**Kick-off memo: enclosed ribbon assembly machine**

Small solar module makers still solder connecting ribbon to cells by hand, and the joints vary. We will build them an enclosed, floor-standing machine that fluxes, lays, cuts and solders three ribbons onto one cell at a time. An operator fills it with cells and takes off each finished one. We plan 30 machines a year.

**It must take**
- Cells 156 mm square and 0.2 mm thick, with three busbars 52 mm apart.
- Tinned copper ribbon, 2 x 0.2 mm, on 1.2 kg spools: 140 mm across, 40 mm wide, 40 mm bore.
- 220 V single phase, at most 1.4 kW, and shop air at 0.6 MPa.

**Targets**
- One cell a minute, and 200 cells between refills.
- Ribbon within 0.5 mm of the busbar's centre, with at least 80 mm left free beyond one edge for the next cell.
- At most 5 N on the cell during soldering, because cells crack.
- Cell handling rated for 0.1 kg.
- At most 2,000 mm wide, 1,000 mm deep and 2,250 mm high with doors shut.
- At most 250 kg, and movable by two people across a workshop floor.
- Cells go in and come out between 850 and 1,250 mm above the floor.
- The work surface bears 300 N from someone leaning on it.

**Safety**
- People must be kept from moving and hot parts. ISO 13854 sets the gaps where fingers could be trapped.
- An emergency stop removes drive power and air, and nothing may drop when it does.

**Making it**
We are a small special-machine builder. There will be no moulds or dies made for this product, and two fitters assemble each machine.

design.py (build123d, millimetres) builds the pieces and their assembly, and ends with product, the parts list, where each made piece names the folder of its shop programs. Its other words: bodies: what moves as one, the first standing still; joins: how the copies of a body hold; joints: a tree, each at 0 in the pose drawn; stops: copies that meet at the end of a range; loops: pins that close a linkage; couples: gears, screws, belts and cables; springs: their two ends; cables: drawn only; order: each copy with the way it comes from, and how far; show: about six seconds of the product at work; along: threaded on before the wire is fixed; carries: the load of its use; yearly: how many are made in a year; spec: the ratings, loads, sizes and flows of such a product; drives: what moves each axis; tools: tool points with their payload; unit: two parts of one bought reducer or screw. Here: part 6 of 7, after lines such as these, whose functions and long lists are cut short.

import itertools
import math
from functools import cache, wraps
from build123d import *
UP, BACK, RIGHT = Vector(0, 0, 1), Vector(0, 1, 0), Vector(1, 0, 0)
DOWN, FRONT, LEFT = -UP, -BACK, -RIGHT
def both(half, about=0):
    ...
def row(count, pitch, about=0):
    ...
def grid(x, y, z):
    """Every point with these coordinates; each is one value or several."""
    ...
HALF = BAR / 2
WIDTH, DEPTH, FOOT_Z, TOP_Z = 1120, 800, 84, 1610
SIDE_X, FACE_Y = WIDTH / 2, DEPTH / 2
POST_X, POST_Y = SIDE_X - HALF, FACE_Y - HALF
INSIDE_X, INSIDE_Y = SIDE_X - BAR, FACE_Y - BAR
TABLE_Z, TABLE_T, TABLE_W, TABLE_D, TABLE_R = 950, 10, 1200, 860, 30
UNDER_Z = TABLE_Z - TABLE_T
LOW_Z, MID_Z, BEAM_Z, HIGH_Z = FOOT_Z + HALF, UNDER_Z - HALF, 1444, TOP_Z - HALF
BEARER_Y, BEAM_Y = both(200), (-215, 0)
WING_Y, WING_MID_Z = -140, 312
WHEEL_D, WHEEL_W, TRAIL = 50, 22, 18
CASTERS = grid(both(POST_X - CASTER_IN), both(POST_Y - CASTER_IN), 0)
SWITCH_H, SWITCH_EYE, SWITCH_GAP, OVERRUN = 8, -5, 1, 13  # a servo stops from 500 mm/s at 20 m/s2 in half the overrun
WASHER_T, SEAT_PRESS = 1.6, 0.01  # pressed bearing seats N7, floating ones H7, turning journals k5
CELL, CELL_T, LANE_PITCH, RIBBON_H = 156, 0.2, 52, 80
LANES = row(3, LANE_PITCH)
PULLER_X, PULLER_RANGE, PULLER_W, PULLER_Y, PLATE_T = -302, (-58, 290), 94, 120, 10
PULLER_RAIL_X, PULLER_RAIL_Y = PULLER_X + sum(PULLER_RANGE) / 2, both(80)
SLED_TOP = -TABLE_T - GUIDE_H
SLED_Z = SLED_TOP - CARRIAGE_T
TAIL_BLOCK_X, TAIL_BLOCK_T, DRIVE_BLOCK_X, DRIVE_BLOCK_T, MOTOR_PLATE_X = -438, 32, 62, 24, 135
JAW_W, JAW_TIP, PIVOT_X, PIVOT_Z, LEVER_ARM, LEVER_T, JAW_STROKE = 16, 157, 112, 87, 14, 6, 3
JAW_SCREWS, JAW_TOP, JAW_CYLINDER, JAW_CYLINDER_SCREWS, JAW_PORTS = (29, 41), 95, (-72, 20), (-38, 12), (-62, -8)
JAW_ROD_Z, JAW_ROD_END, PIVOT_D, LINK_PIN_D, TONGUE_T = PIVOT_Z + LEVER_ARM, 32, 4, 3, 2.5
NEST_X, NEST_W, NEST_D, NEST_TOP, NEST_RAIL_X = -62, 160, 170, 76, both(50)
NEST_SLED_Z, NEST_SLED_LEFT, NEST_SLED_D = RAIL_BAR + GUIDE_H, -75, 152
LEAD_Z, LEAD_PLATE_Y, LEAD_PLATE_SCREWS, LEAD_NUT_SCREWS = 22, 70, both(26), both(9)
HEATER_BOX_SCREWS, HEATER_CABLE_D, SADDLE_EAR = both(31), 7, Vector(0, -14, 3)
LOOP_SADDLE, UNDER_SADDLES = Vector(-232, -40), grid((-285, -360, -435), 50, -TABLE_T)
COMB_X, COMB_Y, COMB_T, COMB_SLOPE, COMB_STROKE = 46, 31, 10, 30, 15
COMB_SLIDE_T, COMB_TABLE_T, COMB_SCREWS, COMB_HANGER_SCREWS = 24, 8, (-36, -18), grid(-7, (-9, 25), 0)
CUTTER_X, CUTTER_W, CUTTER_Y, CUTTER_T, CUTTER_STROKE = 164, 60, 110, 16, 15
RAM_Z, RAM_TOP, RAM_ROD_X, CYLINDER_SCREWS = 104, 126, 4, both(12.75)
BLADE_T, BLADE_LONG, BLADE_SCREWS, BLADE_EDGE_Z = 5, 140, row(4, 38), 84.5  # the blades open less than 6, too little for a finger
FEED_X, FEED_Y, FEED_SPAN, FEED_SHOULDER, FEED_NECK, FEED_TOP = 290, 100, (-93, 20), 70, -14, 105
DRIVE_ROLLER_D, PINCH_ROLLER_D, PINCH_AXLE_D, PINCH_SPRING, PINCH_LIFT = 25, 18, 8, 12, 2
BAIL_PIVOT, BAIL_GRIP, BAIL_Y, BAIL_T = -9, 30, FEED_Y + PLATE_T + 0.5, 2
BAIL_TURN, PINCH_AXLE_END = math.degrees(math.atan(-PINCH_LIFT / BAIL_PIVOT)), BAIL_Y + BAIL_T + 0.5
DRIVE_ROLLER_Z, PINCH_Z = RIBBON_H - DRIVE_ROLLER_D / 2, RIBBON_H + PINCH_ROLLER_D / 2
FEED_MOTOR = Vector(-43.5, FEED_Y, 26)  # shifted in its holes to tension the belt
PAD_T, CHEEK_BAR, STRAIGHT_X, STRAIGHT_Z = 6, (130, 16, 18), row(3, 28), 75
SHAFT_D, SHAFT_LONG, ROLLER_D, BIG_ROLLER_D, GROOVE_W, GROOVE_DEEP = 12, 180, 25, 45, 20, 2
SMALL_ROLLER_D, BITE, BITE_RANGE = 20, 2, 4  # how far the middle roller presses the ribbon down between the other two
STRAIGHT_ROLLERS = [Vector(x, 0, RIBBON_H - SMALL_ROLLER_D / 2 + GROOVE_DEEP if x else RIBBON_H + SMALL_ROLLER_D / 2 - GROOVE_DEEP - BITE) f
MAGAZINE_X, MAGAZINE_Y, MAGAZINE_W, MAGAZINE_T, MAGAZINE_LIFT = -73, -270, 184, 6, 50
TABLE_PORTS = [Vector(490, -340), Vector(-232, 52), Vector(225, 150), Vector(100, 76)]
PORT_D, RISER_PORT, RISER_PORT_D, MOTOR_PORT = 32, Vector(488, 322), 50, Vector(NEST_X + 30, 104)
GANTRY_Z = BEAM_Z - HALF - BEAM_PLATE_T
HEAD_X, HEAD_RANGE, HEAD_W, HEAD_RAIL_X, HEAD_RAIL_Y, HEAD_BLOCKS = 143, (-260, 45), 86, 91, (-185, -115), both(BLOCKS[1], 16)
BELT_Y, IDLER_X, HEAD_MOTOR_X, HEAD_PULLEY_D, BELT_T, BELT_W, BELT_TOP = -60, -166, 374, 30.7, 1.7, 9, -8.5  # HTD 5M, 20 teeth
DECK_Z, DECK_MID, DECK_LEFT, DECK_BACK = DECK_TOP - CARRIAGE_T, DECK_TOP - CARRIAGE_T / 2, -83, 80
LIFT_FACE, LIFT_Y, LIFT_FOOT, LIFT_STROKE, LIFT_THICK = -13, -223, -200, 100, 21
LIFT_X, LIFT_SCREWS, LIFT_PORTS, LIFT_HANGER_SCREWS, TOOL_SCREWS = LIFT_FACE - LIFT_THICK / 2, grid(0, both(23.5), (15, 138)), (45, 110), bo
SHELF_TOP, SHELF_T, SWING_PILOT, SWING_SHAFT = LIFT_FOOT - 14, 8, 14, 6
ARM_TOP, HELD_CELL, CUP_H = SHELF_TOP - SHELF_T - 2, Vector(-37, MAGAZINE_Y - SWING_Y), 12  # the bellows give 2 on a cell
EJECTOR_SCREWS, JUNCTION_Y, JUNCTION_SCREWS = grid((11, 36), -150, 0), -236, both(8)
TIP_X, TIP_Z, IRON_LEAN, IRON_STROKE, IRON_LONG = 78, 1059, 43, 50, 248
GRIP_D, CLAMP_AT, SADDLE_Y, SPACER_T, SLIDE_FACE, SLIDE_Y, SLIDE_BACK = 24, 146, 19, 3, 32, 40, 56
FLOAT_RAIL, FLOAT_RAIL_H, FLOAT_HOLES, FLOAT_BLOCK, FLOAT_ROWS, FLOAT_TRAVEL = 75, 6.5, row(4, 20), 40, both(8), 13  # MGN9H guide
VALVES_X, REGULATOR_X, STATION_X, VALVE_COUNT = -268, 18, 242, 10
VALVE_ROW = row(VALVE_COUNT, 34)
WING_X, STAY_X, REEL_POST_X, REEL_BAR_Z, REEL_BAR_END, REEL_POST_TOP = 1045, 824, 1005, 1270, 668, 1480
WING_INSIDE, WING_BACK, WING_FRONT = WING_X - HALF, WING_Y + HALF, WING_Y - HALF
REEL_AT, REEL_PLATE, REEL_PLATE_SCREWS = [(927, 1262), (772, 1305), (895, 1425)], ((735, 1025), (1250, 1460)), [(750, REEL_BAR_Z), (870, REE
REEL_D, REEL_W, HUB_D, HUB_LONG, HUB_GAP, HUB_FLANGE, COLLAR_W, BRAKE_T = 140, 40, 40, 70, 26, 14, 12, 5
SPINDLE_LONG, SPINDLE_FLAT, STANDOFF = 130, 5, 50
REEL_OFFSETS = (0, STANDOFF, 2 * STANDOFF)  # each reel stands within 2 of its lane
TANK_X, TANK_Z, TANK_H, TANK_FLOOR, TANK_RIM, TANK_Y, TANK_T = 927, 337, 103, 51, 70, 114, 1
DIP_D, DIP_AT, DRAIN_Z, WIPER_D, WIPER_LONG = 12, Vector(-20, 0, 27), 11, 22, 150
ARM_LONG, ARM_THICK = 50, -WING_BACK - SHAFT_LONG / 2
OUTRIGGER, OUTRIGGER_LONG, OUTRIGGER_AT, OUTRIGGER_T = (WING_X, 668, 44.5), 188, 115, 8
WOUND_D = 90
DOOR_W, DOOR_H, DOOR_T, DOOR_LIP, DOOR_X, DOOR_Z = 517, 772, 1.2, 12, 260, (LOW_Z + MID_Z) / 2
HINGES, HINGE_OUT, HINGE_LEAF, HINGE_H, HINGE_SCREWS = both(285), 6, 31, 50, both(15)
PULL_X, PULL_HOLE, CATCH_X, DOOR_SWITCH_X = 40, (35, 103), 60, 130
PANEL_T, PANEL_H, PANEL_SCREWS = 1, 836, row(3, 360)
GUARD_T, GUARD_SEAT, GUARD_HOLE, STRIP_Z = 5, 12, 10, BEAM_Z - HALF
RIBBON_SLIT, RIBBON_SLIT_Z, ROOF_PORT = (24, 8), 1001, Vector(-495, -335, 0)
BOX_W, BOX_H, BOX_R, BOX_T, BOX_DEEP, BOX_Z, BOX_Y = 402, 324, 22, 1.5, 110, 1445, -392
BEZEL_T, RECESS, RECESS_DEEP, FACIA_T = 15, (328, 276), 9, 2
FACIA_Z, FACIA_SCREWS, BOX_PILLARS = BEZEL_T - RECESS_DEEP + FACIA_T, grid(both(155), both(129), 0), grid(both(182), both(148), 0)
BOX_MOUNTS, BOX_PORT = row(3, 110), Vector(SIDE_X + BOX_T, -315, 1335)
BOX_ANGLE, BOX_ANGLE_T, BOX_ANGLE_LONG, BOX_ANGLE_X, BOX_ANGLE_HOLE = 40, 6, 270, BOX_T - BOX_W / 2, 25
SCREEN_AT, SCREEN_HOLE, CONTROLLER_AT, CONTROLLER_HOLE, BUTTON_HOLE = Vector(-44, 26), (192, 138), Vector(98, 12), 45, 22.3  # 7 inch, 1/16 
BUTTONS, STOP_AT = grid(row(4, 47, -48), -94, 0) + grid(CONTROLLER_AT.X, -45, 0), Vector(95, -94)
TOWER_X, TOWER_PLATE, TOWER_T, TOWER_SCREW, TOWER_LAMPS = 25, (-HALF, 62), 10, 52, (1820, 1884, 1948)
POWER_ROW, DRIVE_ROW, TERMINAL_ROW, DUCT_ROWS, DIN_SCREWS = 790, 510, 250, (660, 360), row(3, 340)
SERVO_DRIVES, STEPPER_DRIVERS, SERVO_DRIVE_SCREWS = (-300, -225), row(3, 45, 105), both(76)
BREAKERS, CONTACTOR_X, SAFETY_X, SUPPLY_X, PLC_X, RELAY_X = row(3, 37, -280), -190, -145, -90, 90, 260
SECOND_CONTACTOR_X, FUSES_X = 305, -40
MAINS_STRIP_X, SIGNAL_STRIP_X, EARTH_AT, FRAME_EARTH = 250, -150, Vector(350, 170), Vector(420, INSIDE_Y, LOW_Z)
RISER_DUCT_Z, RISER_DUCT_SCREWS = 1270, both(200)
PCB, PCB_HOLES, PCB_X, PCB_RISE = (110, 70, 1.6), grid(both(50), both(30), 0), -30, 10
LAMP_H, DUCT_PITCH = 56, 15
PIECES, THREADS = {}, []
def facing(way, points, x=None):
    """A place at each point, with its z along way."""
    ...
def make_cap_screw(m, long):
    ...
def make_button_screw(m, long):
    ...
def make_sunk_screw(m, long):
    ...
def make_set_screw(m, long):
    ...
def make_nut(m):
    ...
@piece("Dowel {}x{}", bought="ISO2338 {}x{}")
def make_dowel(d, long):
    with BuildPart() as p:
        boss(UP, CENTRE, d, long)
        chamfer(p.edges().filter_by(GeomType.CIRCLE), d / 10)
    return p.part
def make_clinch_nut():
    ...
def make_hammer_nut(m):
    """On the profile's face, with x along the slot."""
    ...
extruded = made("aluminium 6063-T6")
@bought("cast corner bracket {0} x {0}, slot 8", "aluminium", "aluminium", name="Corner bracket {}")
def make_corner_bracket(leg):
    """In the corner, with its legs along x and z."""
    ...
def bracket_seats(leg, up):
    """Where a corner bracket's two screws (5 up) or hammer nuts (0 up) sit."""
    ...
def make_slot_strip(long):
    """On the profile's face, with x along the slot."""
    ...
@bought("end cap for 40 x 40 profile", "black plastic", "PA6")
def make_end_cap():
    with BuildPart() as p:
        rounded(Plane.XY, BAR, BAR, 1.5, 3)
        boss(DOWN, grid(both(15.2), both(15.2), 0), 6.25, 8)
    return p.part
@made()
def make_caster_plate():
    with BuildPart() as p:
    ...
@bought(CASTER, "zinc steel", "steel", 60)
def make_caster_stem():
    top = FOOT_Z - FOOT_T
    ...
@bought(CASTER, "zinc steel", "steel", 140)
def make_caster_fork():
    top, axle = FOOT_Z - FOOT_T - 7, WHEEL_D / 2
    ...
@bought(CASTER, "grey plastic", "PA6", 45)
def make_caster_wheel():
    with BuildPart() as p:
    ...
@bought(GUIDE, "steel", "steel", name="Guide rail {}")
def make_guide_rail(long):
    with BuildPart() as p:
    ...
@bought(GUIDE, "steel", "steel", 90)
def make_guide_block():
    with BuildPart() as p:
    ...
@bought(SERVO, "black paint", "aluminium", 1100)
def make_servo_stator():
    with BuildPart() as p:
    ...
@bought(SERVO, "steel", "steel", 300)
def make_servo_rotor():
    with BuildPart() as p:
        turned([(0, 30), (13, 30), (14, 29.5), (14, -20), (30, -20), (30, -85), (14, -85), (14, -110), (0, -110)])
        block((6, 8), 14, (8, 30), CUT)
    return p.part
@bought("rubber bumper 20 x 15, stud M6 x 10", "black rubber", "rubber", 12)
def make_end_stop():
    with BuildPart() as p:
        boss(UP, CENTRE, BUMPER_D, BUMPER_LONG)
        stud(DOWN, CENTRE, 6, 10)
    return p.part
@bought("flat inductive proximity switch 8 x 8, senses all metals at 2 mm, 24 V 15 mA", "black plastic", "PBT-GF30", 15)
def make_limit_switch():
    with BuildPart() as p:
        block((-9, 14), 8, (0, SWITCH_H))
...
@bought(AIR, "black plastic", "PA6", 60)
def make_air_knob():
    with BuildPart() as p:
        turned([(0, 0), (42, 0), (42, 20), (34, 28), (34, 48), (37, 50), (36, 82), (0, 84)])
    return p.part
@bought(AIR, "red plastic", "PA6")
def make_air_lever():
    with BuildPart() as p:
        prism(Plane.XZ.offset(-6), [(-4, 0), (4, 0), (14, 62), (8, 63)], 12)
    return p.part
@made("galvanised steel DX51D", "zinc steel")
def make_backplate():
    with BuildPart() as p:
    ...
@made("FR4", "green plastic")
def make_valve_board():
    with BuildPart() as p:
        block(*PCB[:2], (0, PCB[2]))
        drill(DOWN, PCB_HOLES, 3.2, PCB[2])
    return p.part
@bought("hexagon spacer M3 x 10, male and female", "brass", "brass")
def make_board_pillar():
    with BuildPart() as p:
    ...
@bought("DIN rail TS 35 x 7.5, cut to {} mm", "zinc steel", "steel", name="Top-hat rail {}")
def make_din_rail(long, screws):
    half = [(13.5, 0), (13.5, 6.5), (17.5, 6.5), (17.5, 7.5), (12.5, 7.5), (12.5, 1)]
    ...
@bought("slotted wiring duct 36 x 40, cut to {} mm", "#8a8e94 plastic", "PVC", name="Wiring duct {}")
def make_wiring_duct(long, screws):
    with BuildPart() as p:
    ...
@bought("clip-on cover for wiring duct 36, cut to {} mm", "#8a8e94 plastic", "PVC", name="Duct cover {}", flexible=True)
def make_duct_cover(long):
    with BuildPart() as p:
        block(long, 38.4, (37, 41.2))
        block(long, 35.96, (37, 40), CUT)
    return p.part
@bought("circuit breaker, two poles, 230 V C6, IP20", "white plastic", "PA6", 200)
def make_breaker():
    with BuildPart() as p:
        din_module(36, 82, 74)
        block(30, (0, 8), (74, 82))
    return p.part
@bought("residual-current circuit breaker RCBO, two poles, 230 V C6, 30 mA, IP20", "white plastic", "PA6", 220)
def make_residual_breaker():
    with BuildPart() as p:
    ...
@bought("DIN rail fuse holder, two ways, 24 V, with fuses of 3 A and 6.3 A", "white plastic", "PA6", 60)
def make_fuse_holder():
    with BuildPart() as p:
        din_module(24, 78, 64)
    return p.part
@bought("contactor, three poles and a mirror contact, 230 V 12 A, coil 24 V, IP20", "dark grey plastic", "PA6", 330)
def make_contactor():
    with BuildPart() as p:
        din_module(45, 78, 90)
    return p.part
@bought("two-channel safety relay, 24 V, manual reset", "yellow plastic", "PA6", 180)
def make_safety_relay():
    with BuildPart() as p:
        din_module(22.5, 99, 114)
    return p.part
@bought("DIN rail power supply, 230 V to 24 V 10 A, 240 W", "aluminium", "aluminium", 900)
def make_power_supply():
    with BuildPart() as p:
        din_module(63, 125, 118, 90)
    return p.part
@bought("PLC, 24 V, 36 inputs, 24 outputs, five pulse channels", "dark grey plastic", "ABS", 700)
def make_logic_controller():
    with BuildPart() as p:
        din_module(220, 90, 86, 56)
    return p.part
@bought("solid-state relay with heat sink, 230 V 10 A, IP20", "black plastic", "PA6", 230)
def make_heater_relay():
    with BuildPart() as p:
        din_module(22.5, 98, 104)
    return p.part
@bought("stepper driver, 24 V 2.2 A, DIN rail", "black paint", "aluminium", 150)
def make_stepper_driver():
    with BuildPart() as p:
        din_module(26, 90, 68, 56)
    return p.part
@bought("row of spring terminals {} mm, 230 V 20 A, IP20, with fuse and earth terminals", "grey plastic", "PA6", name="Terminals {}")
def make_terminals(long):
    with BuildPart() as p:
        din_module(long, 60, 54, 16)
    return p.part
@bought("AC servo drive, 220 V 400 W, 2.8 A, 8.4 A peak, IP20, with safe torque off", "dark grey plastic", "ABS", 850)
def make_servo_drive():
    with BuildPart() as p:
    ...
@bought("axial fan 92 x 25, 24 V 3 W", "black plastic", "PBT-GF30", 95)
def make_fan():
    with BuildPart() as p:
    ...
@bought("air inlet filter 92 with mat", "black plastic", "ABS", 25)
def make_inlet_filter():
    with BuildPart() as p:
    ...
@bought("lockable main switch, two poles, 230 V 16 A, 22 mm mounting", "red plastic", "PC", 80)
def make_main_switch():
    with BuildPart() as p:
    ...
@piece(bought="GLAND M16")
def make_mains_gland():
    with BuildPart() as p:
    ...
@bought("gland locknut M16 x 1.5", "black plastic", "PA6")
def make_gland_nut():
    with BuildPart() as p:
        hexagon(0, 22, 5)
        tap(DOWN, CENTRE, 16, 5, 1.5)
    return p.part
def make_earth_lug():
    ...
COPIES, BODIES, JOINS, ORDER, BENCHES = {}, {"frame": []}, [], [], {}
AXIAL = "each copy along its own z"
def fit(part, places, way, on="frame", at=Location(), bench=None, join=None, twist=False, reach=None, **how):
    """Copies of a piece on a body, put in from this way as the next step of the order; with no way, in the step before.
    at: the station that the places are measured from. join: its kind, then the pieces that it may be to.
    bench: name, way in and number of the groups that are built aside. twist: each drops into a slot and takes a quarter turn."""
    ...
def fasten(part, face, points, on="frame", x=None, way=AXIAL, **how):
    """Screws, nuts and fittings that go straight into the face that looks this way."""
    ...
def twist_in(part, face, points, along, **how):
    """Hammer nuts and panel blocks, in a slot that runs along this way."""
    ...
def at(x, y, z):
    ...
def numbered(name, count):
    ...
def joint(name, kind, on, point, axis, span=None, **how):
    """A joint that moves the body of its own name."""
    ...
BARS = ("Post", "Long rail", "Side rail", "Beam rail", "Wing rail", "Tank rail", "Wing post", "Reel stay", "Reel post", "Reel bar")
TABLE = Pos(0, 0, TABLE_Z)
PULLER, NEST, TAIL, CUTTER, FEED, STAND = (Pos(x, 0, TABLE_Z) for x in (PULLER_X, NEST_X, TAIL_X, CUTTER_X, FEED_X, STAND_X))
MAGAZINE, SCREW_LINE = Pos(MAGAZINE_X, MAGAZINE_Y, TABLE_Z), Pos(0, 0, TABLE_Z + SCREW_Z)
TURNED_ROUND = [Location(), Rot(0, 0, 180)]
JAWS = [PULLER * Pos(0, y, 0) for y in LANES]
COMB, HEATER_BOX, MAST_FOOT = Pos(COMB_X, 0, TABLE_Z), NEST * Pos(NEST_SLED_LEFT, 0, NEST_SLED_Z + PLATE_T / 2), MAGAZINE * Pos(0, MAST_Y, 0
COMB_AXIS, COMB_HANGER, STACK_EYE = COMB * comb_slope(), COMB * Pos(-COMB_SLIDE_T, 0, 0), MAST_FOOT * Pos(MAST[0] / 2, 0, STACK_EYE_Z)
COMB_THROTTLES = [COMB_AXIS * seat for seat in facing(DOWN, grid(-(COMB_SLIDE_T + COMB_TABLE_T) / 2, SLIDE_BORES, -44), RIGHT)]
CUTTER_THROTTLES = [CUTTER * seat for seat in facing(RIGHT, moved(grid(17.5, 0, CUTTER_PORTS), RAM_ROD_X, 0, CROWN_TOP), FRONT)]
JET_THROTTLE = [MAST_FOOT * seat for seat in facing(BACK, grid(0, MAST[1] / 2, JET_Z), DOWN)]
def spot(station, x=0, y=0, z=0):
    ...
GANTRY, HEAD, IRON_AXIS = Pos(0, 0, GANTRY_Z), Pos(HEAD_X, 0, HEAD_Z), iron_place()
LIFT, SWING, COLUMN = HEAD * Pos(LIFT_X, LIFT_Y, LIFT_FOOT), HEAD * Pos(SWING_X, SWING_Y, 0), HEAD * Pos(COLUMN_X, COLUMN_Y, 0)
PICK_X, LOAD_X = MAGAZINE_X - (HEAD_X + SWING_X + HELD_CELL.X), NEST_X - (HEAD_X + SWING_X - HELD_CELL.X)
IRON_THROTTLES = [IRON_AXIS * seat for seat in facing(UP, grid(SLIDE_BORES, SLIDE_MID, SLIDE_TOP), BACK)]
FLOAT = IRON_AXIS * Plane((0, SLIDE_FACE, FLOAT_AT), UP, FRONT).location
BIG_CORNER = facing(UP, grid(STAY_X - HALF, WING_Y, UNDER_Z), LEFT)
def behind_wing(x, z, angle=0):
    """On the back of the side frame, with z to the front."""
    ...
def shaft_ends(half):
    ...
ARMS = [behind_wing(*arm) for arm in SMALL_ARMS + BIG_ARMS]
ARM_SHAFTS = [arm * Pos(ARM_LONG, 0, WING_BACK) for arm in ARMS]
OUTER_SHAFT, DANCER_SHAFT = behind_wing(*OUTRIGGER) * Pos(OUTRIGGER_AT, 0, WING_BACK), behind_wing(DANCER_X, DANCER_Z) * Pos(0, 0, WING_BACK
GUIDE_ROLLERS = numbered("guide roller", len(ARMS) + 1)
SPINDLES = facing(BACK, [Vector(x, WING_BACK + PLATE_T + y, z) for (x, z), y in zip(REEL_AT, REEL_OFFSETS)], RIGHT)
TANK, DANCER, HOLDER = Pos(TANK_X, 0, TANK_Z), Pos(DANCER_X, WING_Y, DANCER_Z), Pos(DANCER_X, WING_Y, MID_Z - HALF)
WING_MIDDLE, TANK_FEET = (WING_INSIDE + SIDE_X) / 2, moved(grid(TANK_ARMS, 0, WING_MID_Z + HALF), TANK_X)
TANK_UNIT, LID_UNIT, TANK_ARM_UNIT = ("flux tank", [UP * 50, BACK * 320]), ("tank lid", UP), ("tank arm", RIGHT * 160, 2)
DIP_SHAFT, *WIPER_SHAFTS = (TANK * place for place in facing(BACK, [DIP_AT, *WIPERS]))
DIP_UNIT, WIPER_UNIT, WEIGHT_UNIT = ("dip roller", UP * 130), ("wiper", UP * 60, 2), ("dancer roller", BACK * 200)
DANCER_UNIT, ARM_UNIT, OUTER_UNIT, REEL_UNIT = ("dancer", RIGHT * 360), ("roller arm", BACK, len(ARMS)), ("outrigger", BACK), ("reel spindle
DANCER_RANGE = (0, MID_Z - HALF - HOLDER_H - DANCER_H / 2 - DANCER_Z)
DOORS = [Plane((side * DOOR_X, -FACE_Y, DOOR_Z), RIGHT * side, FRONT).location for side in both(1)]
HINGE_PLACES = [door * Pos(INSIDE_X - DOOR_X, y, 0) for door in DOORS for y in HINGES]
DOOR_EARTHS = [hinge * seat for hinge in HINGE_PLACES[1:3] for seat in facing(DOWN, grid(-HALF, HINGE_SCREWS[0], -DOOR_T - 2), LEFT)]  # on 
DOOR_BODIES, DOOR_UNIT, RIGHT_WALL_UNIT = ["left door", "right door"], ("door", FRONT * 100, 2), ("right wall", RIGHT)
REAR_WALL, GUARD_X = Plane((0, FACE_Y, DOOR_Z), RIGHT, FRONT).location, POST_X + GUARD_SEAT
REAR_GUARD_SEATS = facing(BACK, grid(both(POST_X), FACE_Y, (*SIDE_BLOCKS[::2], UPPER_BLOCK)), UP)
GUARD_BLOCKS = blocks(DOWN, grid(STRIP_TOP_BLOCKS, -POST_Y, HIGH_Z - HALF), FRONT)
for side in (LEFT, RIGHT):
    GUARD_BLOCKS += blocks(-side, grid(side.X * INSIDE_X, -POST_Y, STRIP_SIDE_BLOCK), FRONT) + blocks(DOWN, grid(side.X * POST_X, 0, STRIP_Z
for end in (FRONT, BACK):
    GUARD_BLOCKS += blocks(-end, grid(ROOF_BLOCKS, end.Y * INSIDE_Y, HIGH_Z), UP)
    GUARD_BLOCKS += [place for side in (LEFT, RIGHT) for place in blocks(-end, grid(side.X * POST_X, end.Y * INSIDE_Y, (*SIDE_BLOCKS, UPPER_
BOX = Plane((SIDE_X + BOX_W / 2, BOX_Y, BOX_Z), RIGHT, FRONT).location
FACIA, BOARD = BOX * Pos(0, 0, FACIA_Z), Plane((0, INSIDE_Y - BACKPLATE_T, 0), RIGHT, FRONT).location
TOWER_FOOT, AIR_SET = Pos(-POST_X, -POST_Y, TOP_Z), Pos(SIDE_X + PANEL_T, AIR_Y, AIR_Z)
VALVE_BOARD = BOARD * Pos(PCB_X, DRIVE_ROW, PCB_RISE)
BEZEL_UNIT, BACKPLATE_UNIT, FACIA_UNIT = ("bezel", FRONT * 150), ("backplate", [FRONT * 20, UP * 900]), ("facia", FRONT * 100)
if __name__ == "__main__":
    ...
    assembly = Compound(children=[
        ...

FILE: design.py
        *fit(make_cap_screw(6, 16), bracket_seats(78, 5), AXIAL, at=BIG_CORNER),  # Cap screw M6x16
        # Flux tank, TIG welded; the handle is spot welded
        *twist_in(make_hammer_nut(6), UP, moved(TANK_FEET, y=WING_Y), RIGHT),  # Hammer nut M6
        *twist_in(make_hammer_nut(6), UP, moved(TANK_FEET, y=-WING_Y), BACK),  # Hammer nut M6
        *fit(make_tank_end(), [TANK * Pos(0, -TANK_Y, 0)], FRONT, bench=TANK_UNIT),  # Tank end
        *fit(make_drain_end(), [TANK * Rot(0, 0, 180) * Pos(0, -TANK_Y, 0)], BACK, bench=TANK_UNIT),  # Drain end
        *fit(make_tank_trough(), [TANK], DOWN * 120, bench=TANK_UNIT),  # Tank trough
        *fasten(make_drain_cock(), BACK, grid(0, TANK_Y + TANK_T, DRAIN_Z), x=UP, at=TANK, bench=TANK_UNIT),  # Drain cock
        *fasten(make_nut(8), FRONT, grid(0, TANK_Y, DRAIN_Z), at=TANK, bench=TANK_UNIT),  # Nut M8
        *fasten(make_button_screw(6, 12), UP, moved(TANK_FEET, 0, WING_Y, TANK_T) + moved(TANK_FEET, 0, -WING_Y, TANK_T), reach=150),  # Button screw M6x12
        *fit(make_dip_bar(), [DIP_SHAFT], UP, bench=DIP_UNIT),  # Dip bar
        *fit(make_turning_roller(), [DIP_SHAFT], BACK * 220, "dip roller", bench=DIP_UNIT),  # Turning roller
        *fit(make_dip_spacer(), shaft_ends(SHAFT_LONG / 2), AXIAL, at=DIP_SHAFT, bench=DIP_UNIT),  # Dip spacer
        *fit(make_dip_bar(), WIPER_SHAFTS, UP, bench=WIPER_UNIT),  # Dip bar
        *fit(make_wiper_felt(), at(0, 0, -WIPER_LONG / 2), BACK * 200, at=WIPER_SHAFTS, bench=WIPER_UNIT, join=("press", "Dip bar")),  # Wiper felt
        *fit(make_sealing_washer(), shaft_ends(TANK_Y + TANK_T), AXIAL, at=[DIP_SHAFT, *WIPER_SHAFTS]),  # Sealing washer M6
        *fit(make_button_screw(6, 16), shaft_ends(TANK_Y + TANK_T + WASHER_T), AXIAL, at=[DIP_SHAFT, *WIPER_SHAFTS]),  # Button screw M6x16
        *fit(make_tank_lid(), at(0, 0, TANK_H), UP, at=TANK, bench=LID_UNIT),  # Tank lid
        *fit(make_lid_handle(), at(0, 0, TANK_H + TANK_T), UP, at=TANK, bench=LID_UNIT, join=("weld", "Tank lid")),  # Lid handle
        # Guide rollers
        *twist_in(make_hammer_nut(6), BACK, [arm.position for arm in ARMS if arm.position.Z == MID_Z], RIGHT),  # Hammer nut M6
        *twist_in(make_hammer_nut(6), BACK, [arm.position for arm in (*ARMS, behind_wing(*OUTRIGGER)) if arm.position.Z != MID_Z], UP),  # Hammer nut M6
        *fit(make_roller_arm(), ARMS, BACK, bench=ARM_UNIT),  # Roller arm
        *fit(make_roller_shaft(), ARM_SHAFTS, BACK, bench=ARM_UNIT),  # Roller shaft
        *fasten(make_cap_screw(6, 35), UP, grid(ARM_LONG, 0, -7), at=ARMS, bench=ARM_UNIT),  # Cap screw M6x35
        *fit(make_outrigger(), [behind_wing(*OUTRIGGER)], BACK, bench=OUTER_UNIT),  # Outrigger
        *fit(make_outrigger_spacer(), at(0, 0, SHAFT_LONG / 2), BACK, at=OUTER_SHAFT, bench=OUTER_UNIT),  # Outrigger spacer
        *fit(make_roller_shaft(), [OUTER_SHAFT], BACK, bench=OUTER_UNIT),  # Roller shaft
        *fasten(make_cap_screw(6, 40), UP, grid(0, 0, -WING_BACK), at=OUTER_SHAFT, bench=OUTER_UNIT),  # Cap screw M6x40
        *fasten(make_cap_screw(6, 20), DOWN, grid(0, 0, 20 - ARM_THICK), at=ARMS),  # Cap screw M6x20
        *fasten(make_cap_screw(6, 20), DOWN, grid(0, 0, -OUTRIGGER_T), at=behind_wing(*OUTRIGGER)),  # Cap screw M6x20
        *fit(make_guide_roller(), ARM_SHAFTS[:4], BACK * 200, GUIDE_ROLLERS[:4]),  # Guide roller
        *fit(make_turning_roller(), ARM_SHAFTS[4:] + [OUTER_SHAFT], BACK * 200, GUIDE_ROLLERS[4:]),  # Turning roller
        *fasten(make_large_washer(), DOWN, grid(0, 0, -SHAFT_LONG / 2), at=ARM_SHAFTS + [OUTER_SHAFT]),  # Large washer
        *fasten(make_button_screw(6, 12), DOWN, grid(0, 0, -SHAFT_LONG / 2 - WASHER_T), at=ARM_SHAFTS + [OUTER_SHAFT]),  # Button screw M6x12
        # Reels
        *twist_in(make_hammer_nut(6), BACK, [Vector(x, WING_BACK, z) for x, z in REEL_PLATE_SCREWS[:2]], RIGHT),  # Hammer nut M6
        *twist_in(make_hammer_nut(6), BACK, [Vector(x, WING_BACK, z) for x, z in REEL_PLATE_SCREWS[2:]], UP),  # Hammer nut M6
        *fit(make_reel_plate(), [behind_wing(*REEL_AT[0])], BACK, bench=REEL_UNIT),  # Reel plate
        *fit(make_reel_standoff(), at(0, 0, -2 * STANDOFF), BACK, at=SPINDLES[2], bench=REEL_UNIT),  # Reel standoff
        *fit(make_reel_standoff(), at(0, 0, -STANDOFF), BACK, at=SPINDLES[1:], bench=REEL_UNIT),  # Reel standoff
        *fit(make_reel_spindle(), at(0, 0, SPINDLE_LONG / 2), BACK, at=SPINDLES, bench=REEL_UNIT),  # Reel spindle
        *fasten(make_sunk_screw(6, 20), DOWN, grid(0, 0, -PLATE_T), at=SPINDLES[0], bench=REEL_UNIT),  # Sunk screw M6x20
        *fasten(make_cap_screw(6, 70), DOWN, grid(0, 0, -PLATE_T - REEL_OFFSETS[1]), at=SPINDLES[1], bench=REEL_UNIT, reach=90),  # Cap screw M6x70
        *fasten(make_cap_screw(6, 120), DOWN, grid(0, 0, -PLATE_T - REEL_OFFSETS[2]), at=SPINDLES[2], bench=REEL_UNIT, reach=140),  # Cap screw M6x120
        *fasten(make_cap_screw(6, 20), BACK, [Vector(x, WING_BACK + PLATE_T, z) for x, z in REEL_PLATE_SCREWS]),  # Cap screw M6x20
        *fit(make_reel_spacer(), SPINDLES, BACK * 200),  # Reel spacer
        *fit(make_inner_ring(6001), at(0, 0, HUB_GAP), BACK * 200, at=SPINDLES),  # Inner ring 6001
        *fit(make_outer_ring(6001), at(0, 0, HUB_GAP), None, numbered("reel", 3), SPINDLES),  # Outer ring 6001
        *fit(make_reel_hub(), at(0, 0, HUB_GAP), BACK * 200, numbered("reel", 3), SPINDLES, join=("press", "Outer ring 6001")),  # Reel hub
        *fit(make_inner_ring(6001), at(0, 0, HUB_GAP + HUB_LONG - 9), BACK * 100, at=SPINDLES),  # Inner ring 6001
        *fit(make_outer_ring(6001), at(0, 0, HUB_GAP + HUB_LONG - 9), None, numbered("reel", 3), SPINDLES, join=("press", "Reel hub")),  # Outer ring 6001
        *fit(make_brake_disc(), at(0, 0, HUB_GAP + HUB_LONG), BACK, at=SPINDLES),  # Brake disc
        *fit(make_brake_spring(), at(0, 0, HUB_GAP + HUB_LONG + BRAKE_T), BACK, at=SPINDLES),  # Brake spring
        *fit(make_large_washer(), at(0, 0, SPINDLE_LONG), BACK, at=SPINDLES),  # Large washer
        *fit(make_button_screw(6, 12), at(0, 0, SPINDLE_LONG + WASHER_T), BACK, at=SPINDLES),  # Button screw M6x12
        *fit(make_ribbon_reel(), at(0, 0, HUB_GAP + HUB_FLANGE), BACK * 200, numbered("reel", 3), SPINDLES),  # Ribbon reel
        *fit(make_reel_collar(), at(0, 0, HUB_GAP + HUB_FLANGE + REEL_W), BACK * 100, numbered("reel", 3), SPINDLES),  # Reel collar
        *fasten(make_set_screw(6, 10), RIGHT, grid(HUB_D / 2 + 9.95, 0, HUB_GAP + HUB_FLANGE + REEL_W + COLLAR_W / 2), numbered("reel", 3), at=SPINDLES, reach=25),  # Set screw M6x10
        # Cover strips of the side frame
        *fasten(make_slot_strip(463), FRONT, grid(WING_MIDDLE + 0.5, WING_FRONT, (LOW_Z, WING_MID_Z, MID_Z)), x=RIGHT, join=("snap", *BARS)),  # Slot strip 463
        *fasten(make_slot_strip(420), UP, grid(WING_MIDDLE - HALF, WING_Y, LOW_Z + HALF), x=RIGHT, join=("snap", *BARS)),  # Slot strip 420
        *fasten(make_slot_strip(854), FRONT, grid(WING_X, WING_FRONT, (UNDER_Z + FOOT_Z) / 2), x=UP, join=("snap", *BARS)),  # Slot strip 854
        *fasten(make_slot_strip(262), FRONT, grid(STAY_X, WING_FRONT, (UNDER_Z + REEL_BAR_Z - HALF) / 2), x=UP, join=("snap", *BARS)),  # Slot strip 262
        *fasten(make_slot_strip(538), FRONT, grid(REEL_POST_X, WING_FRONT, (UNDER_Z + REEL_POST_TOP) / 2), x=UP, join=("snap", *BARS)),  # Slot strip 538
        # Cover strips, guards and doors
        *fasten(make_slot_strip(658), FRONT, grid(both(POST_X), -FACE_Y, (TABLE_Z + TOP_Z) / 2), x=UP, join=("snap", "Post")),  # Slot strip 658
        *fasten(make_slot_strip(518), FRONT, grid(both(POST_X), -FACE_Y, DOOR_Z), x=UP, join=("snap", "Post")),  # Slot strip 518
        *fasten(make_slot_strip(116), FRONT, grid(both(POST_X), -FACE_Y, (FOOT_Z + 59, UNDER_Z - 59)), x=UP, join=("snap", "Post")),  # Slot strip 116
        *fasten(make_slot_strip(463), RIGHT, grid(-INSIDE_X, both(POST_Y), TABLE_Z + 233), x=UP, join=("snap", "Post")),  # Slot strip 463
        *fasten(make_slot_strip(463), LEFT, grid(INSIDE_X, -POST_Y, TABLE_Z + 233), x=UP, join=("snap", "Post")),  # Slot strip 463

        *fit(make_panel_block(), GUARD_BLOCKS, AXIAL, twist=True, reach=60, join=("clamp", *BARS)),  # Panel block
        *fasten(make_front_strip(), FRONT, grid(0, -POST_Y - GUARD_SEAT, STRIP_Z), x=RIGHT),  # Front strip
        *fit(make_side_strip(), facing(RIGHT, grid(GUARD_X, 0, BEAM_Z + HALF + 1), BACK), AXIAL, at=TURNED_ROUND),  # Side strip
        *fasten(make_left_guard(), LEFT, grid(-GUARD_X, 0, TABLE_Z + 1), x=FRONT),  # Left guard
        *fasten(make_right_guard(), RIGHT, grid(GUARD_X, 0, TABLE_Z + 1), x=BACK),  # Right guard
        *fasten(make_rear_guard(), BACK, grid(0, FACE_Y, TABLE_Z + 1), x=LEFT),  # Rear guard
        *fit(make_roof(), at(0, 0, HIGH_Z + GUARD_SEAT), UP),  # Roof
        *fasten(make_grommet(12, 5), UP, level([ROOF_PORT], HIGH_Z + GUARD_SEAT + GUARD_T), join=("snap", "Roof")),  # Grommet 12x5
        *fasten(make_button_screw(5, 12), BACK, grid(0, GUARD_SEAT + GUARD_T, GUARD_HOLE), at=GUARD_BLOCKS),  # Button screw M5x12
        *fasten(make_button_screw(5, 16), UP, grid(0, 0, GUARD_T), at=REAR_GUARD_SEATS),  # Button screw M5x16
        # Control box
        *twist_in(make_hammer_nut(6), RIGHT, moved(grid(SIDE_X, -POST_Y, BOX_MOUNTS), z=BOX_Z), UP),  # Hammer nut M6
        *fit(make_box_shell(), [BOX], FRONT * 150),  # Box shell
        *fit(make_box_angle(), facing(DOWN, grid(BOX_ANGLE_X, 0, 0), BACK), FRONT * 150, at=BOX),  # Box angle
        *fasten(make_button_screw(6, 16), RIGHT, moved(grid(SIDE_X + BOX_T + BOX_ANGLE_T, -POST_Y, BOX_MOUNTS), z=BOX_Z)),  # Button screw M6x16
        *fasten(make_grommet(32, 1.5), RIGHT, [BOX_PORT], join=("snap", "Box shell")),  # Grommet 32x1.5
        *fit(make_box_bezel(), [BOX], FRONT, bench=BEZEL_UNIT),  # Box bezel
        *fasten(make_box_pillar(), DOWN, BOX_PILLARS, at=BOX, bench=BEZEL_UNIT),  # Box pillar
        *fasten(make_cap_screw(5, 14), DOWN, grid(BOX_ANGLE_X + BOX_ANGLE_HOLE, BOX_MOUNTS, -BOX_ANGLE_T), at=BOX, reach=130),  # Cap screw M5x14
        *fit(make_box_back(), at(0, 0, -BOX_DEEP), BACK, at=BOX),  # Box back
        *fasten(make_button_screw(5, 10), DOWN, level(BOX_PILLARS, -BOX_DEEP - PANEL_T), at=BOX),  # Button screw M5x10
        *fit(make_box_facia(), [FACIA], FRONT, bench=FACIA_UNIT),  # Box facia
        *fit(make_screen_case(), [Pos(SCREEN_AT)], FRONT, at=FACIA, bench=FACIA_UNIT, join=("snap", "Box facia")),  # Screen case
        *fit(make_screen_glass(), [Pos(SCREEN_AT)], None, at=FACIA, bench=FACIA_UNIT, join=("glue", "Screen case")),  # Screen glass
        *fit(make_temperature_controller(), [Pos(CONTROLLER_AT)], FRONT * 80, at=FACIA, bench=FACIA_UNIT, join=("snap", "Box facia")),  # Temperature controller
        *fit(make_legend_holder(), [Pos(b) for b in BUTTONS], FRONT, at=FACIA, bench=FACIA_UNIT),  # Legend holder
        *fit(make_stop_disc(), [Pos(STOP_AT)], FRONT, at=FACIA, bench=FACIA_UNIT),  # Stop disc
        *fasten(make_button("green"), UP, BUTTONS[0:4:3], at=FACIA, bench=FACIA_UNIT),  # Button green
        *fasten(make_button("orange"), UP, BUTTONS[1:2], at=FACIA, bench=FACIA_UNIT),  # Button orange
        *fasten(make_button("red"), UP, BUTTONS[2::2], at=FACIA, bench=FACIA_UNIT),  # Button red
        *fasten(make_stop_button(), UP, [STOP_AT], at=FACIA, bench=FACIA_UNIT),  # Stop button
        *fasten(make_ring_nut(), DOWN, level([*BUTTONS, STOP_AT], -FACIA_T), at=FACIA, bench=FACIA_UNIT),  # Ring nut
        *fasten(make_button_screw(4, 8), UP, FACIA_SCREWS, at=FACIA),  # Button screw M4x8
        # Tower light
        *twist_in(make_hammer_nut(5), UP, grid(TOWER_SCREW, 0, 0), RIGHT, at=TOWER_FOOT),  # Hammer nut M5
        *fit(make_tower_plate(), [TOWER_FOOT], UP),  # Tower plate
        *fasten(make_button_screw(8, 20), UP, grid(0, 0, TOWER_T), at=TOWER_FOOT),  # Button screw M8x20
        *fasten(make_sunk_screw(5, 20), UP, grid(TOWER_SCREW, 0, TOWER_T), at=TOWER_FOOT),  # Sunk screw M5x20
        *fit(make_tower_base(), at(TOWER_X, 0, TOWER_T), UP, at=TOWER_FOOT),  # Tower base
        *fit(make_lamp("green"), at(TOWER_X, 0, TOWER_LAMPS[0] - TOP_Z), None, at=TOWER_FOOT),  # Lamp green
        *fit(make_lamp("orange"), at(TOWER_X, 0, TOWER_LAMPS[1] - TOP_Z), None, at=TOWER_FOOT),  # Lamp orange
        *fit(make_lamp("red"), at(TOWER_X, 0, TOWER_LAMPS[2] - TOP_Z), None, at=TOWER_FOOT),  # Lamp red
        # Doors
        *twist_in(make_hammer_nut(5), DOWN, grid(both(CATCH_X) + both(DOOR_SWITCH_X), -POST_Y, MID_Z - HALF), RIGHT),  # Hammer nut M5
        *fit(make_door_catch(), at(both(CATCH_X), -POST_Y, MID_Z - HALF), DOWN),  # Door catch
        *fit(make_door_switch(), at(both(DOOR_SWITCH_X), -POST_Y, MID_Z - HALF), DOWN),  # Door switch
        *fasten(make_button_screw(5, 16), DOWN, grid(both(CATCH_X) + both(DOOR_SWITCH_X), -POST_Y, MID_Z - HALF - 6)),  # Button screw M5x16
        *twist_in(make_hammer_nut(5), UP, grid(HALF, HINGE_SCREWS, 0), BACK, at=HINGE_PLACES),  # Hammer nut M5
        *fit(make_door(), DOORS, FRONT, DOOR_BODIES, bench=DOOR_UNIT),  # Door
        *fasten(make_clinch_nut(), DOWN, grid(-HALF, HINGE_SCREWS, -DOOR_T), DOOR_BODIES, at=HINGE_PLACES, bench=DOOR_UNIT, join=("press", "Door")),  # Clinch nut M5
        *fit(make_door_pull(), at(PULL_X - DOOR_X, 0, 0), FRONT, DOOR_BODIES, DOORS, DOOR_UNIT, ("snap", "Door")),  # Door pull
        *fit(make_frame_leaf(), HINGE_PLACES, FRONT, bench=DOOR_UNIT),  # Frame leaf
        *fit(make_door_leaf(), HINGE_PLACES, None, DOOR_BODIES, bench=DOOR_UNIT),  # Door leaf
        *fasten(make_sunk_screw(5, 16), UP, grid(-HALF, HINGE_SCREWS, HINGE_OUT), DOOR_BODIES, at=HINGE_PLACES, bench=DOOR_UNIT),  # Sunk screw M5x16
        *fit(make_earth_lug(), DOOR_EARTHS, AXIAL, DOOR_BODIES, bench=DOOR_UNIT),  # Earth lug
        *fasten(make_nut(5), UP, grid(0, 0, 1), DOOR_BODIES, at=DOOR_EARTHS, bench=DOOR_UNIT),  # Nut M5
        *fasten(make_sunk_screw(5, 14), UP, grid(HALF, HINGE_SCREWS, HINGE_OUT), at=HINGE_PLACES),  # Sunk screw M5x14
    ])

JOINS += [[end, "Tank trough-1", "weld"] for end in ("Tank end-1", "Drain end-1")]
JOINS += [["Tank lid-1", end, "rests"] for end in ("Tank end-1", "Drain end-1")]

# ---------------------------------------------------------------- cables, tubes and ribbons

BLACK, GREY, BLUE, RED, GREEN = "black rubber", "grey plastic", "#2a5fc8 plastic", "#d8284a plastic", "#7ab82a plastic"


def cable(d, finish, *route):
    """Through corners, which are rounded. A name in the route is the body that the corners after it are on."""
    body, corners = "frame", []
    for item in route:
        if isinstance(item, str):
            body = item
        else:
            corners.append((body, Vector(item)))
    legs = [b - a for (_, a), (_, b) in zip(corners, corners[1:])]
    room = [leg.length * (0.95 if k in (0, len(legs) - 1) else 0.48) for k, leg in enumerate(legs)]
    through = [(*corners[0], legs[0])]
    for k, (body, corner) in enumerate(corners[1:-1]):
        before, after = legs[k].normalized(), legs[k + 1].normalized()
        back = min(max(4 * d, 6) * math.tan(math.radians(before.get_angle(after)) / 2) + 1, room[k], room[k + 1])
        through += [(body, corner - before * back, before), (body, corner + after * back, after)]
    through.append((*corners[-1], legs[-1]))
    return loose(d, finish, *through)


def loose(d, finish, *through):
    """A hanging run through (body, point, direction)."""
    return {"d": d, "finish": finish, "through": [[body, list(Vector(p)), list(Vector(way).normalized())] for body, p, way in through]}


def lane(k):
    """Height and depth of the k-th cable in a duct."""
    return row(5, 5)[k % 5], row(4, 7, 22)[k // 5 % 4]


def to_unit(k, unit, duct=0):
    """From along a duct, through the nearest slot, to the terminals of a unit (x, height)."""
    x, (up, out) = DUCT_PITCH * round(unit[0] / DUCT_PITCH), lane(k)
    return [spot(BOARD, x, DUCT_ROWS[duct] + up, out), spot(BOARD, x, unit[1], out)]


def link(k, d, finish, one, other, duct=0):
    return cable(d, finish, *to_unit(k, one, duct)[::-1], *to_unit(k, other, duct))


def header(plug):
    return PCB_X + plug.X, DRIVE_ROW + 1.6 * plug.Y


def plugged(plug):
    """Out of a header on the valve board."""
    return [spot(VALVE_BOARD, plug.X, plug.Y, z) for z in (PCB[2] + 12.5, lane(15)[1] - PCB_RISE)]


def from_cabinet(k, unit, x, duct=0):
    """From a unit, out of the duct's right end, to the foot of a rise at x."""
    up, out = lane(k)
    return [*to_unit(k, unit, duct)[::-1], spot(BOARD, x, DUCT_ROWS[duct] + up, out)]


def under_table(k, unit, y, duct=0):
    """From a unit to the cabinet's right side, below the puller's drive."""
    route = from_cabinet(k, unit, 400 + 7 * (k % 5), duct)
    z = UNDER_RUN - 7 * (k // 5)
    return [*route, (route[-1].X, route[-1].Y, z), (route[-1].X, y, z)]


def reach_to(route, x):
    return [*route, (x, *route[-1][1:])]


def riser(k, y):
    """Through the table, up the duct on the rear post, and forward under the roof."""
    dx, dy = row(4, 8.5)[k % 4], (row(3, 9) + row(2, 9))[k // 4]
    x, z = INSIDE_X - 21 + dx, RISER_DUCT_Z + 288 + dy
    return [spot(TABLE, RISER_PORT.X + dx, RISER_PORT.Y + dy, h) for h in (-110, 8)] + [(x, POST_Y + dy, TABLE_Z + 45), (x, POST_Y + dy, z), (x, y, z)]


def overhead(k, unit, y):
    route = from_cabinet(k if k % 5 else k + 4, unit, RISER_PORT.X + row(4, 8.5)[k % 4])
    return [*route, route[-1] + UP * 80, *riser(k, y)]


def to_valve(k, valve):
    """From under the table, up the riser, to the back of a valve."""
    route = reach_to(riser(k, -35 + 5 * k), VALVES_X + VALVE_ROW[valve])
    x, y, _ = route[-1]
    return [(route[0].X, route[0].Y, AIR_RUN), *route[1:], (x, y, BEAM_TOP + 42), (x, BEAM_Y[0] + 48, BEAM_TOP + 42)]


def port(k, dx, dy, z):
    return TABLE_PORTS[k] + (dx, dy, z)


def throttle_lead(k, long=14):
    """The end of a tube in the k-th throttle, and its first corner."""
    place = THROTTLES[k]
    return [spot(place, 15, 0, 8), spot(place, 15 + long, 0, 8)]


def through_saddles(dy):
    """Along the table's underside, from its left end toward the port beside the nest."""
    return [spot(TABLE, x, UNDER_SADDLES[0].Y + dy, -TABLE_T - HEATER_CABLE_D / 2) for x in (UNDER_SADDLES[-1].X - 50, UNDER_SADDLES[0].X + 20)]


def heater_cable():
    """Clamped under and on the table; from there it rolls in a flat loop of radius 38 to the terminal box on the nest."""
    left, right = through_saddles(-3.5)
    route, saddle = reach_to(under_table(15, (MAINS_STRIP_X + 24, TERMINAL_ROW + 30), 150, 1), left.X), LOOP_SADDLE + UP * (TABLE_Z + HEATER_CABLE_D / 2)
    rise = [port(1, -7, -5.5, UNDER_Z - 8), port(1, 24, -5.5, TABLE_Z + 32), saddle + (0, 50, 24), saddle + BACK * 22]
    below_duct = [(p.X, p.Y, DUCT_ROWS[1] - 38) for p in route[1:3]]
    return cable(HEATER_CABLE_D, RED, route[0], *below_duct, *route[3:], (left.X, left.Y, route[-1][2]), left, right, *rise, saddle + FRONT * 62, "nest", spot(HEATER_BOX, -18, -102, -12), spot(HEATER_BOX, -18, -30, -12))


def from_comb(k, start):
    """From the hold-down's slide, in a loop under the tail plate, and down through the table."""
    left, right, front = COMB_X + 24 + 5 * k, COMB_X + 74 - 5 * k, 5 * k - 75
    return ["nest", start, (left, start.Y, start.Z), (left, front, TABLE_Z + 12), "frame", (right, front, TABLE_Z + 12), port(3, 5 - 5 * k, 0, TABLE_Z + 22), port(3, 5 - 5 * k, 0, AIR_RUN)]


def beside_nest(k, unit, dy):
    """Between the puller's rail and its slot, and up through the small port."""
    rise = MOTOR_PORT + BACK * dy
    return [*reach_to(under_table(k, unit, rise.Y, 1), 130), (130, rise.Y, UNDER_Z - 14), rise + UP * (UNDER_Z - 14), rise + UP * (TABLE_Z + 11)]


def jaw_tube(k):
    """Along the cylinder, down through a slot in the table, to the junction on the sled."""
    mouth, slot, x = spot(THROTTLES[k], 15, 0, 8), (PULLER_Y + PLATE_T / 2) * (1 if k > 1 else -1), PULLER_X - 50 - 4.5 * (k % 2)
    out = [mouth, mouth + LEFT * 8, mouth + (-24, 10, 0), (PULLER_X - 92, mouth.Y + 10, mouth.Z)] if k % 2 else [mouth, (PULLER_X - 92, mouth.Y, mouth.Z)]
    slot, low = slot + (0, -2.2, 2.2)[k // 2], TABLE_Z + SLED_Z - 72 - 4 * k
    end = (PULLER_X - PULLER_W / 2 - (19, 31)[k % 2], PULLER_RAIL_Y[0])
    return cable(4, BLUE, "puller", *out, (PULLER_X - 84, slot, TABLE_Z + 100), (x, slot, TABLE_Z + 70), (x, slot, low), (*end, low), (*end, TABLE_Z + SLED_Z - 20))


def cup_tube(x, cup):
    """From the junction to a cup. One turn, edge on to the front, pays out as the picker dips and swings."""
    start, end = spot(JUNCTION, x, 0, -26), spot(SWING, cup.X, cup.Y, ARM_TOP + 16)
    along = Vector(end.X - start.X, 0, end.Z - start.Z).normalized()
    centre, ways = (start + end) / 2 + FRONT * CUP_LOOP, [along, FRONT, -along, BACK, along, FRONT]
    turn = [("head", centre - inward * CUP_LOOP + RIGHT * aside, way) for way, inward, aside in zip(ways, ways[1:], row(5, 1.3))]
    return loose(4, BLUE, ("head", start, DOWN), *turn, ("swing", end, DOWN))


def round_roller(shaft, d, y, *angles):
    """Corners that lead a ribbon round a roller's groove."""
    centre, r = shaft.position, d / 2 - GROOVE_DEEP + 1.5
    return [(centre.X + r * math.cos(math.radians(a)), y, centre.Z + r * math.sin(math.radians(a))) for a in angles]


def ribbon(k):
    """Reel, flux tank, wipers, dancer, straightener, feed rollers, up to the blades."""
    y, (leave, enter, lower, upper, turn) = LANES[k], ARM_SHAFTS
    way = upper.position - SPINDLES[k].position
    off = 88 - math.degrees(math.atan2(-way.Z, way.X))
    return cable(
        RIBBON_T, "chrome", *round_roller(SPINDLES[k], WOUND_D + 1.2, y, off), *round_roller(upper, ROLLER_D, y, off, -10, -40), *round_roller(lower, ROLLER_D, y, 140, 180, 220), *round_roller(OUTER_SHAFT, BIG_ROLLER_D, y, 40, 5, -30),
        *round_roller(DIP_SHAFT, BIG_ROLLER_D, y, -30, -60, -90, -120, -150, -180), *round_roller(turn, BIG_ROLLER_D, y, 0, 32, 64, 96), *round_roller(enter, ROLLER_D, y, 95, 135, 175),
        "dancer", *round_roller(DANCER_SHAFT, BIG_ROLLER_D, y, 0, -35, -70, -105, -140, -175), "frame", *round_roller(leave, ROLLER_D, y, 10, 40, 72),
        *(spot(STAND, x, y, RIBBON_H + 2 * RIBBON_T if x else RIBBON_H - BITE - RIBBON_T) for x in reversed(STRAIGHT_X)),
        spot(FEED, 22, y, RIBBON_H + 0.1), spot(FEED, -6, y, RIBBON_H + 0.1), spot(FEED, -30, y, RIBBON_H + 0.3), spot(CUTTER, -BLADE_T, y, RIBBON_H + 0.3),
    )


RIBBON_T, BEAM_TOP, UNDER_RUN, AIR_RUN, FEED_GAP = 0.2, BEAM_Z + HALF, 810, 740, FEED_SPAN[0] - 1.5
CUP_LOOP = 45  # radius
CARRIER_END, CARRIER_Y = Vector(-120, BEAM_Y[0] + 50, BEAM_TOP + 18), 42
THROTTLES = [jaw * seat for jaw in JAWS for seat in facing(UP, grid(JAW_PORTS, 0, JAW_ROD_Z + 11), LEFT)]
THROTTLES += CUTTER_THROTTLES
THROTTLES += [LIFT * seat for seat in facing(LEFT, grid(-LIFT_THICK / 2, 0, LIFT_PORTS), BACK)]
THROTTLES += [SWING * seat for seat in facing(RIGHT, grid(22, both(6), SHELF_TOP + 18), UP)]
THROTTLES += IRON_THROTTLES + COMB_THROTTLES + JET_THROTTLE
JUNCTION = HEAD * Pos(DECK_LEFT, JUNCTION_Y, DECK_MID)

# Terminals on the backplate: x, height
BREAKER = [(x, POWER_ROW - 41) for x in BREAKERS]
CONTACTOR, SAFETY, SUPPLY, RELAY = (CONTACTOR_X, POWER_ROW - 39), (SAFETY_X, POWER_ROW - 49.5), (SUPPLY_X, POWER_ROW - 62.5), (RELAY_X, POWER_ROW - 49)
SECOND_CONTACTOR, FUSES = (SECOND_CONTACTOR_X, CONTACTOR[1]), (FUSES_X, POWER_ROW - 39)
PLC = [(x, POWER_ROW - 45) for x in row(13, DUCT_PITCH, PLC_X)]
SERVO_IN, SERVO_OUT = ([(x, y) for x in SERVO_DRIVES] for y in both(-68, DRIVE_ROW))
STEPPER_IN, STEPPER_OUT = ([(x, y) for x in STEPPER_DRIVERS] for y in both(-45, DRIVE_ROW))
SIGNAL = [(x, TERMINAL_ROW + 30) for x in row(17, DUCT_PITCH, SIGNAL_STRIP_X)]

OPEN, SHUT = ({f"jaw {k}": stroke for k in (1, 2, 3)} for stroke in (JAW_STROKE, 0))
PARK_AT, GRIP_AT, LAY_AT = PULLER_RANGE[0] + OVERRUN + 2, PULLER_RANGE[1] - OVERRUN - 2, 19
STUB, DRAW_ON = 40, 33  # fed out for the jaws; drawn on after the cut, so that the tails end outside the cutter
FEED_OUT, FEED_END = (round(math.degrees(2 * long / DRIVE_ROLLER_D)) for long in (STUB, STUB + GRIP_AT - LAY_AT - DRAW_ON))
SOLDER_TO, HAND_OVER = HEAD_RANGE[0] + OVERRUN + 2, HEAD_RANGE[1] - OVERRUN - 2
SOLDER_FROM = SOLDER_TO + CELL - 6  # 3 inside each edge of the cell
WAIT_AT = -50  # the iron is clear of the jaws, and the picker of the cutter
TOUCH = round((TIP_Z - TABLE_Z - NEST_TOP - CELL_T - RIBBON_T) / math.cos(math.radians(IRON_LEAN)), 1)  # the float takes up the rest of the stroke


def solder(nest):
    """The iron trails along one lane, away from the comb, and so keeps the ribbon taut."""
    return [
        {"move": {"nest": nest, "head": SOLDER_FROM}, "seconds": 0.6},
        {"move": {"iron": TOUCH}, "seconds": 0.3},
        {"move": {"iron": IRON_STROKE, "iron float": round(IRON_STROKE - TOUCH, 1)}, "seconds": 0.1},
        {"move": {"head": SOLDER_TO}, "seconds": 0.7, "steady": True},
        {"move": {"iron": 0, "iron float": 0}, "seconds": 0.4},
    ]


DIP = [{"move": {"lift": LIFT_STROKE}, "seconds": 0.5}, {"move": {"lift": 0}, "seconds": 0.5}]


product = {
    "name": "Enclosed ribbon assembly machine",
    "yearly": 30,

    "pieces": PIECES,
    "bodies": BODIES,
    "joins": JOINS,
    "order": ORDER,
    "joints": [
        *[joint(f"caster {k}", "hinge", "frame", c + UP * 60, UP) for k, c in enumerate(CASTERS, 1)],
        *[joint(f"wheel {k}", "hinge", f"caster {k}", c + (0, -TRAIL, WHEEL_D / 2), RIGHT) for k, c in enumerate(CASTERS, 1)],
        joint("puller", "slide", "frame", spot(PULLER, 0, 0, SLED_TOP), RIGHT, PULLER_RANGE, after={"comb": COMB_STROKE}),
        joint("puller screw", "hinge", "frame", spot(SCREW_LINE, DRIVE_BLOCK_X), RIGHT),
        *[joint(f"jaw {k}", "slide", "puller", spot(jaw, 0, 0, JAW_ROD_Z), LEFT, (0, JAW_STROKE)) for k, jaw in enumerate(JAWS, 1)],
        *[joint(f"finger {k}", "hinge", "puller", spot(jaw, PIVOT_X, 0, PIVOT_Z), FRONT) for k, jaw in enumerate(JAWS, 1)],
        joint("nest", "slide", "frame", spot(NEST, 0, 0, NEST_SLED_Z), BACK, both(LANE_PITCH)),
        joint("nest screw", "hinge", "frame", spot(NEST, 0, LEAD_PLATE_Y + 20, LEAD_Z), BACK),
        joint("comb", "slide", "nest", spot(COMB_AXIS, -COMB_TABLE_T, 0, -22), Plane(COMB_AXIS).z_dir, (0, COMB_STROKE)),
        joint("cutter", "slide", "frame", spot(CUTTER, RAM_ROD_X, 0, RAM_TOP), DOWN, (0, CUTTER_STROKE)),
        joint("feed", "hinge", "frame", spot(FEED, 0, 0, DRIVE_ROLLER_Z), FRONT),
        joint("feed motor", "hinge", "frame", spot(FEED, *FEED_MOTOR), FRONT),
        joint("nip bail", "hinge", "frame", spot(FEED, BAIL_PIVOT, 0, PINCH_Z), FRONT, (0, BAIL_TURN), holds_by="hand"),
        joint("pinch", "slide", "frame", spot(FEED, 0, 0, PINCH_Z), UP),
        joint("pinch roller", "hinge", "pinch", spot(FEED, 0, 0, PINCH_Z), FRONT),
        *[joint(f"straightening roller {k}", "hinge", "frame", spot(STAND, *centre), FRONT) for k, centre in enumerate(STRAIGHT_ROLLERS, 1)],
        joint("magazine", "slide", "frame", spot(MAGAZINE), UP, (0, MAGAZINE_LIFT)),
        joint("head", "slide", "frame", spot(HEAD, 0, sum(HEAD_RAIL_Y) / 2, 0), RIGHT, HEAD_RANGE),
        joint("head motor", "hinge", "frame", (HEAD_MOTOR_X, BELT_Y, GANTRY_Z), DOWN),
        joint("head idler", "hinge", "frame", (IDLER_X, BELT_Y, GANTRY_Z + BELT_TOP), DOWN),
        joint("lift", "slide", "head", spot(LIFT), DOWN, (0, LIFT_STROKE)),
        joint("swing", "hinge", "lift", spot(SWING, 0, 0, SHELF_TOP), UP, (0, 180), after={"head": LOAD_X}),
        joint("iron", "slide", "head", spot(IRON_AXIS, 0, SLIDE_Y, 130), -Plane(IRON_AXIS).z_dir, (0, IRON_STROKE), after={"head": SOLDER_FROM}),
        joint("iron float", "slide", "iron", spot(FLOAT, 0, 0, 4.5), Plane(IRON_AXIS).z_dir, (0, FLOAT_TRAVEL), holds_by="load"),  # it rests on its lower stop until the ribbon lifts the tip
        joint("dip roller", "hinge", "frame", spot(DIP_SHAFT), FRONT),
        joint("dancer", "slide", "frame", spot(DANCER), UP, DANCER_RANGE, holds_by="load"),  # the ribbons' pull holds it up; it sinks when they go slack
        joint("dancer roller", "hinge", "dancer", spot(DANCER_SHAFT), FRONT),
        *[joint(name, "hinge", "frame", spot(shaft), FRONT) for name, shaft in zip(GUIDE_ROLLERS, ARM_SHAFTS + [OUTER_SHAFT])],
        *[joint(f"reel {k}", "hinge", "frame", spot(spindle, 0, 0, HUB_GAP + HUB_LONG / 2), FRONT, holds_by=[f"Brake disc-{k}", f"Reel hub-{k}"]) for k, spindle in enumerate(SPINDLES, 1)],
        *[joint(name, "hinge", "frame", (side * INSIDE_X, -FACE_Y - HINGE_OUT, DOOR_Z), UP * side, (0, 180)) for name, side in zip(DOOR_BODIES, both(1))],
    ],
    "stops": [
        *[{"joint": "puller", "at": end, "between": ["Puller sled-1", f"End stop-{k}"]} for k, end in enumerate(PULLER_RANGE, 1)],
        *[{"joint": "head", "at": end, "between": ["Belt post-1", f"End stop-{k}"]} for k, end in enumerate(HEAD_RANGE, 3)],
        *[{"joint": "iron float", "at": end, "between": ["Float block-1", f"Washer M3-{k}"]} for k, end in enumerate((0, FLOAT_TRAVEL), 3)],
        {"joint": "nip bail", "at": 0, "between": ["Pinch roller-1", "Drive roller-1"]},
        {"joint": "nip bail", "at": BAIL_TURN, "between": ["Pinch axle-1", "Front feed plate-1"]},
        *[{"joint": "dancer", "at": end, "between": ["Dancer bush-1", other]} for end, other in zip(DANCER_RANGE, ("Dancer rest-1", "Rod holder-1"))],
        *[{"joint": name, "at": 0, "between": [f"Door-{k}", f"Door catch-{k}"]} for k, name in enumerate(DOOR_BODIES, 1)],
        *[{"joint": name, "at": 180, "between": [f"Door leaf-{2 * k}", f"Frame leaf-{2 * k}"]} for k, name in enumerate(DOOR_BODIES, 1)],
    ],
    "loops": [
        *[{"between": [f"finger {k}", f"jaw {k}"], "type": "slot", "at": list(spot(jaw, PIVOT_X, 0, JAW_ROD_Z)), "axis": list(BACK), "along": list(UP)} for k, jaw in enumerate(JAWS, 1)],
        {"between": ["nip bail", "pinch"], "type": "slot", "at": list(spot(FEED, 0, 0, PINCH_Z)), "axis": list(BACK), "along": list(RIGHT)},
    ],
    "couples": [
        {"follows": "puller screw", "drive": "puller", "ratio": -36, "between": ["Ball screw-1", "Ball nut-1"], "unit": True},
        {"follows": "nest screw", "drive": "nest", "ratio": -45, "between": ["Lead screw-1", "Lead nut-1"], "unit": True},
        {"follows": "feed motor", "drive": "feed", "between": ["Feed pulley 5-1", "Feed pulley 8-1"], "belt": "Feed belt-1"},
        {"follows": "pinch roller", "drive": "feed", "between": ["Pinch roller-1", "Drive roller-1"], "friction": True},
        {"follows": "head motor", "drive": "head", "between": ["Head pulley-1", "Belt post-1"], "belt": "Head belt-1"},
        {"follows": "head idler", "drive": "head motor", "between": ["Idler wheel-1", "Head pulley-1"], "belt": "Head belt-1"},
    ],
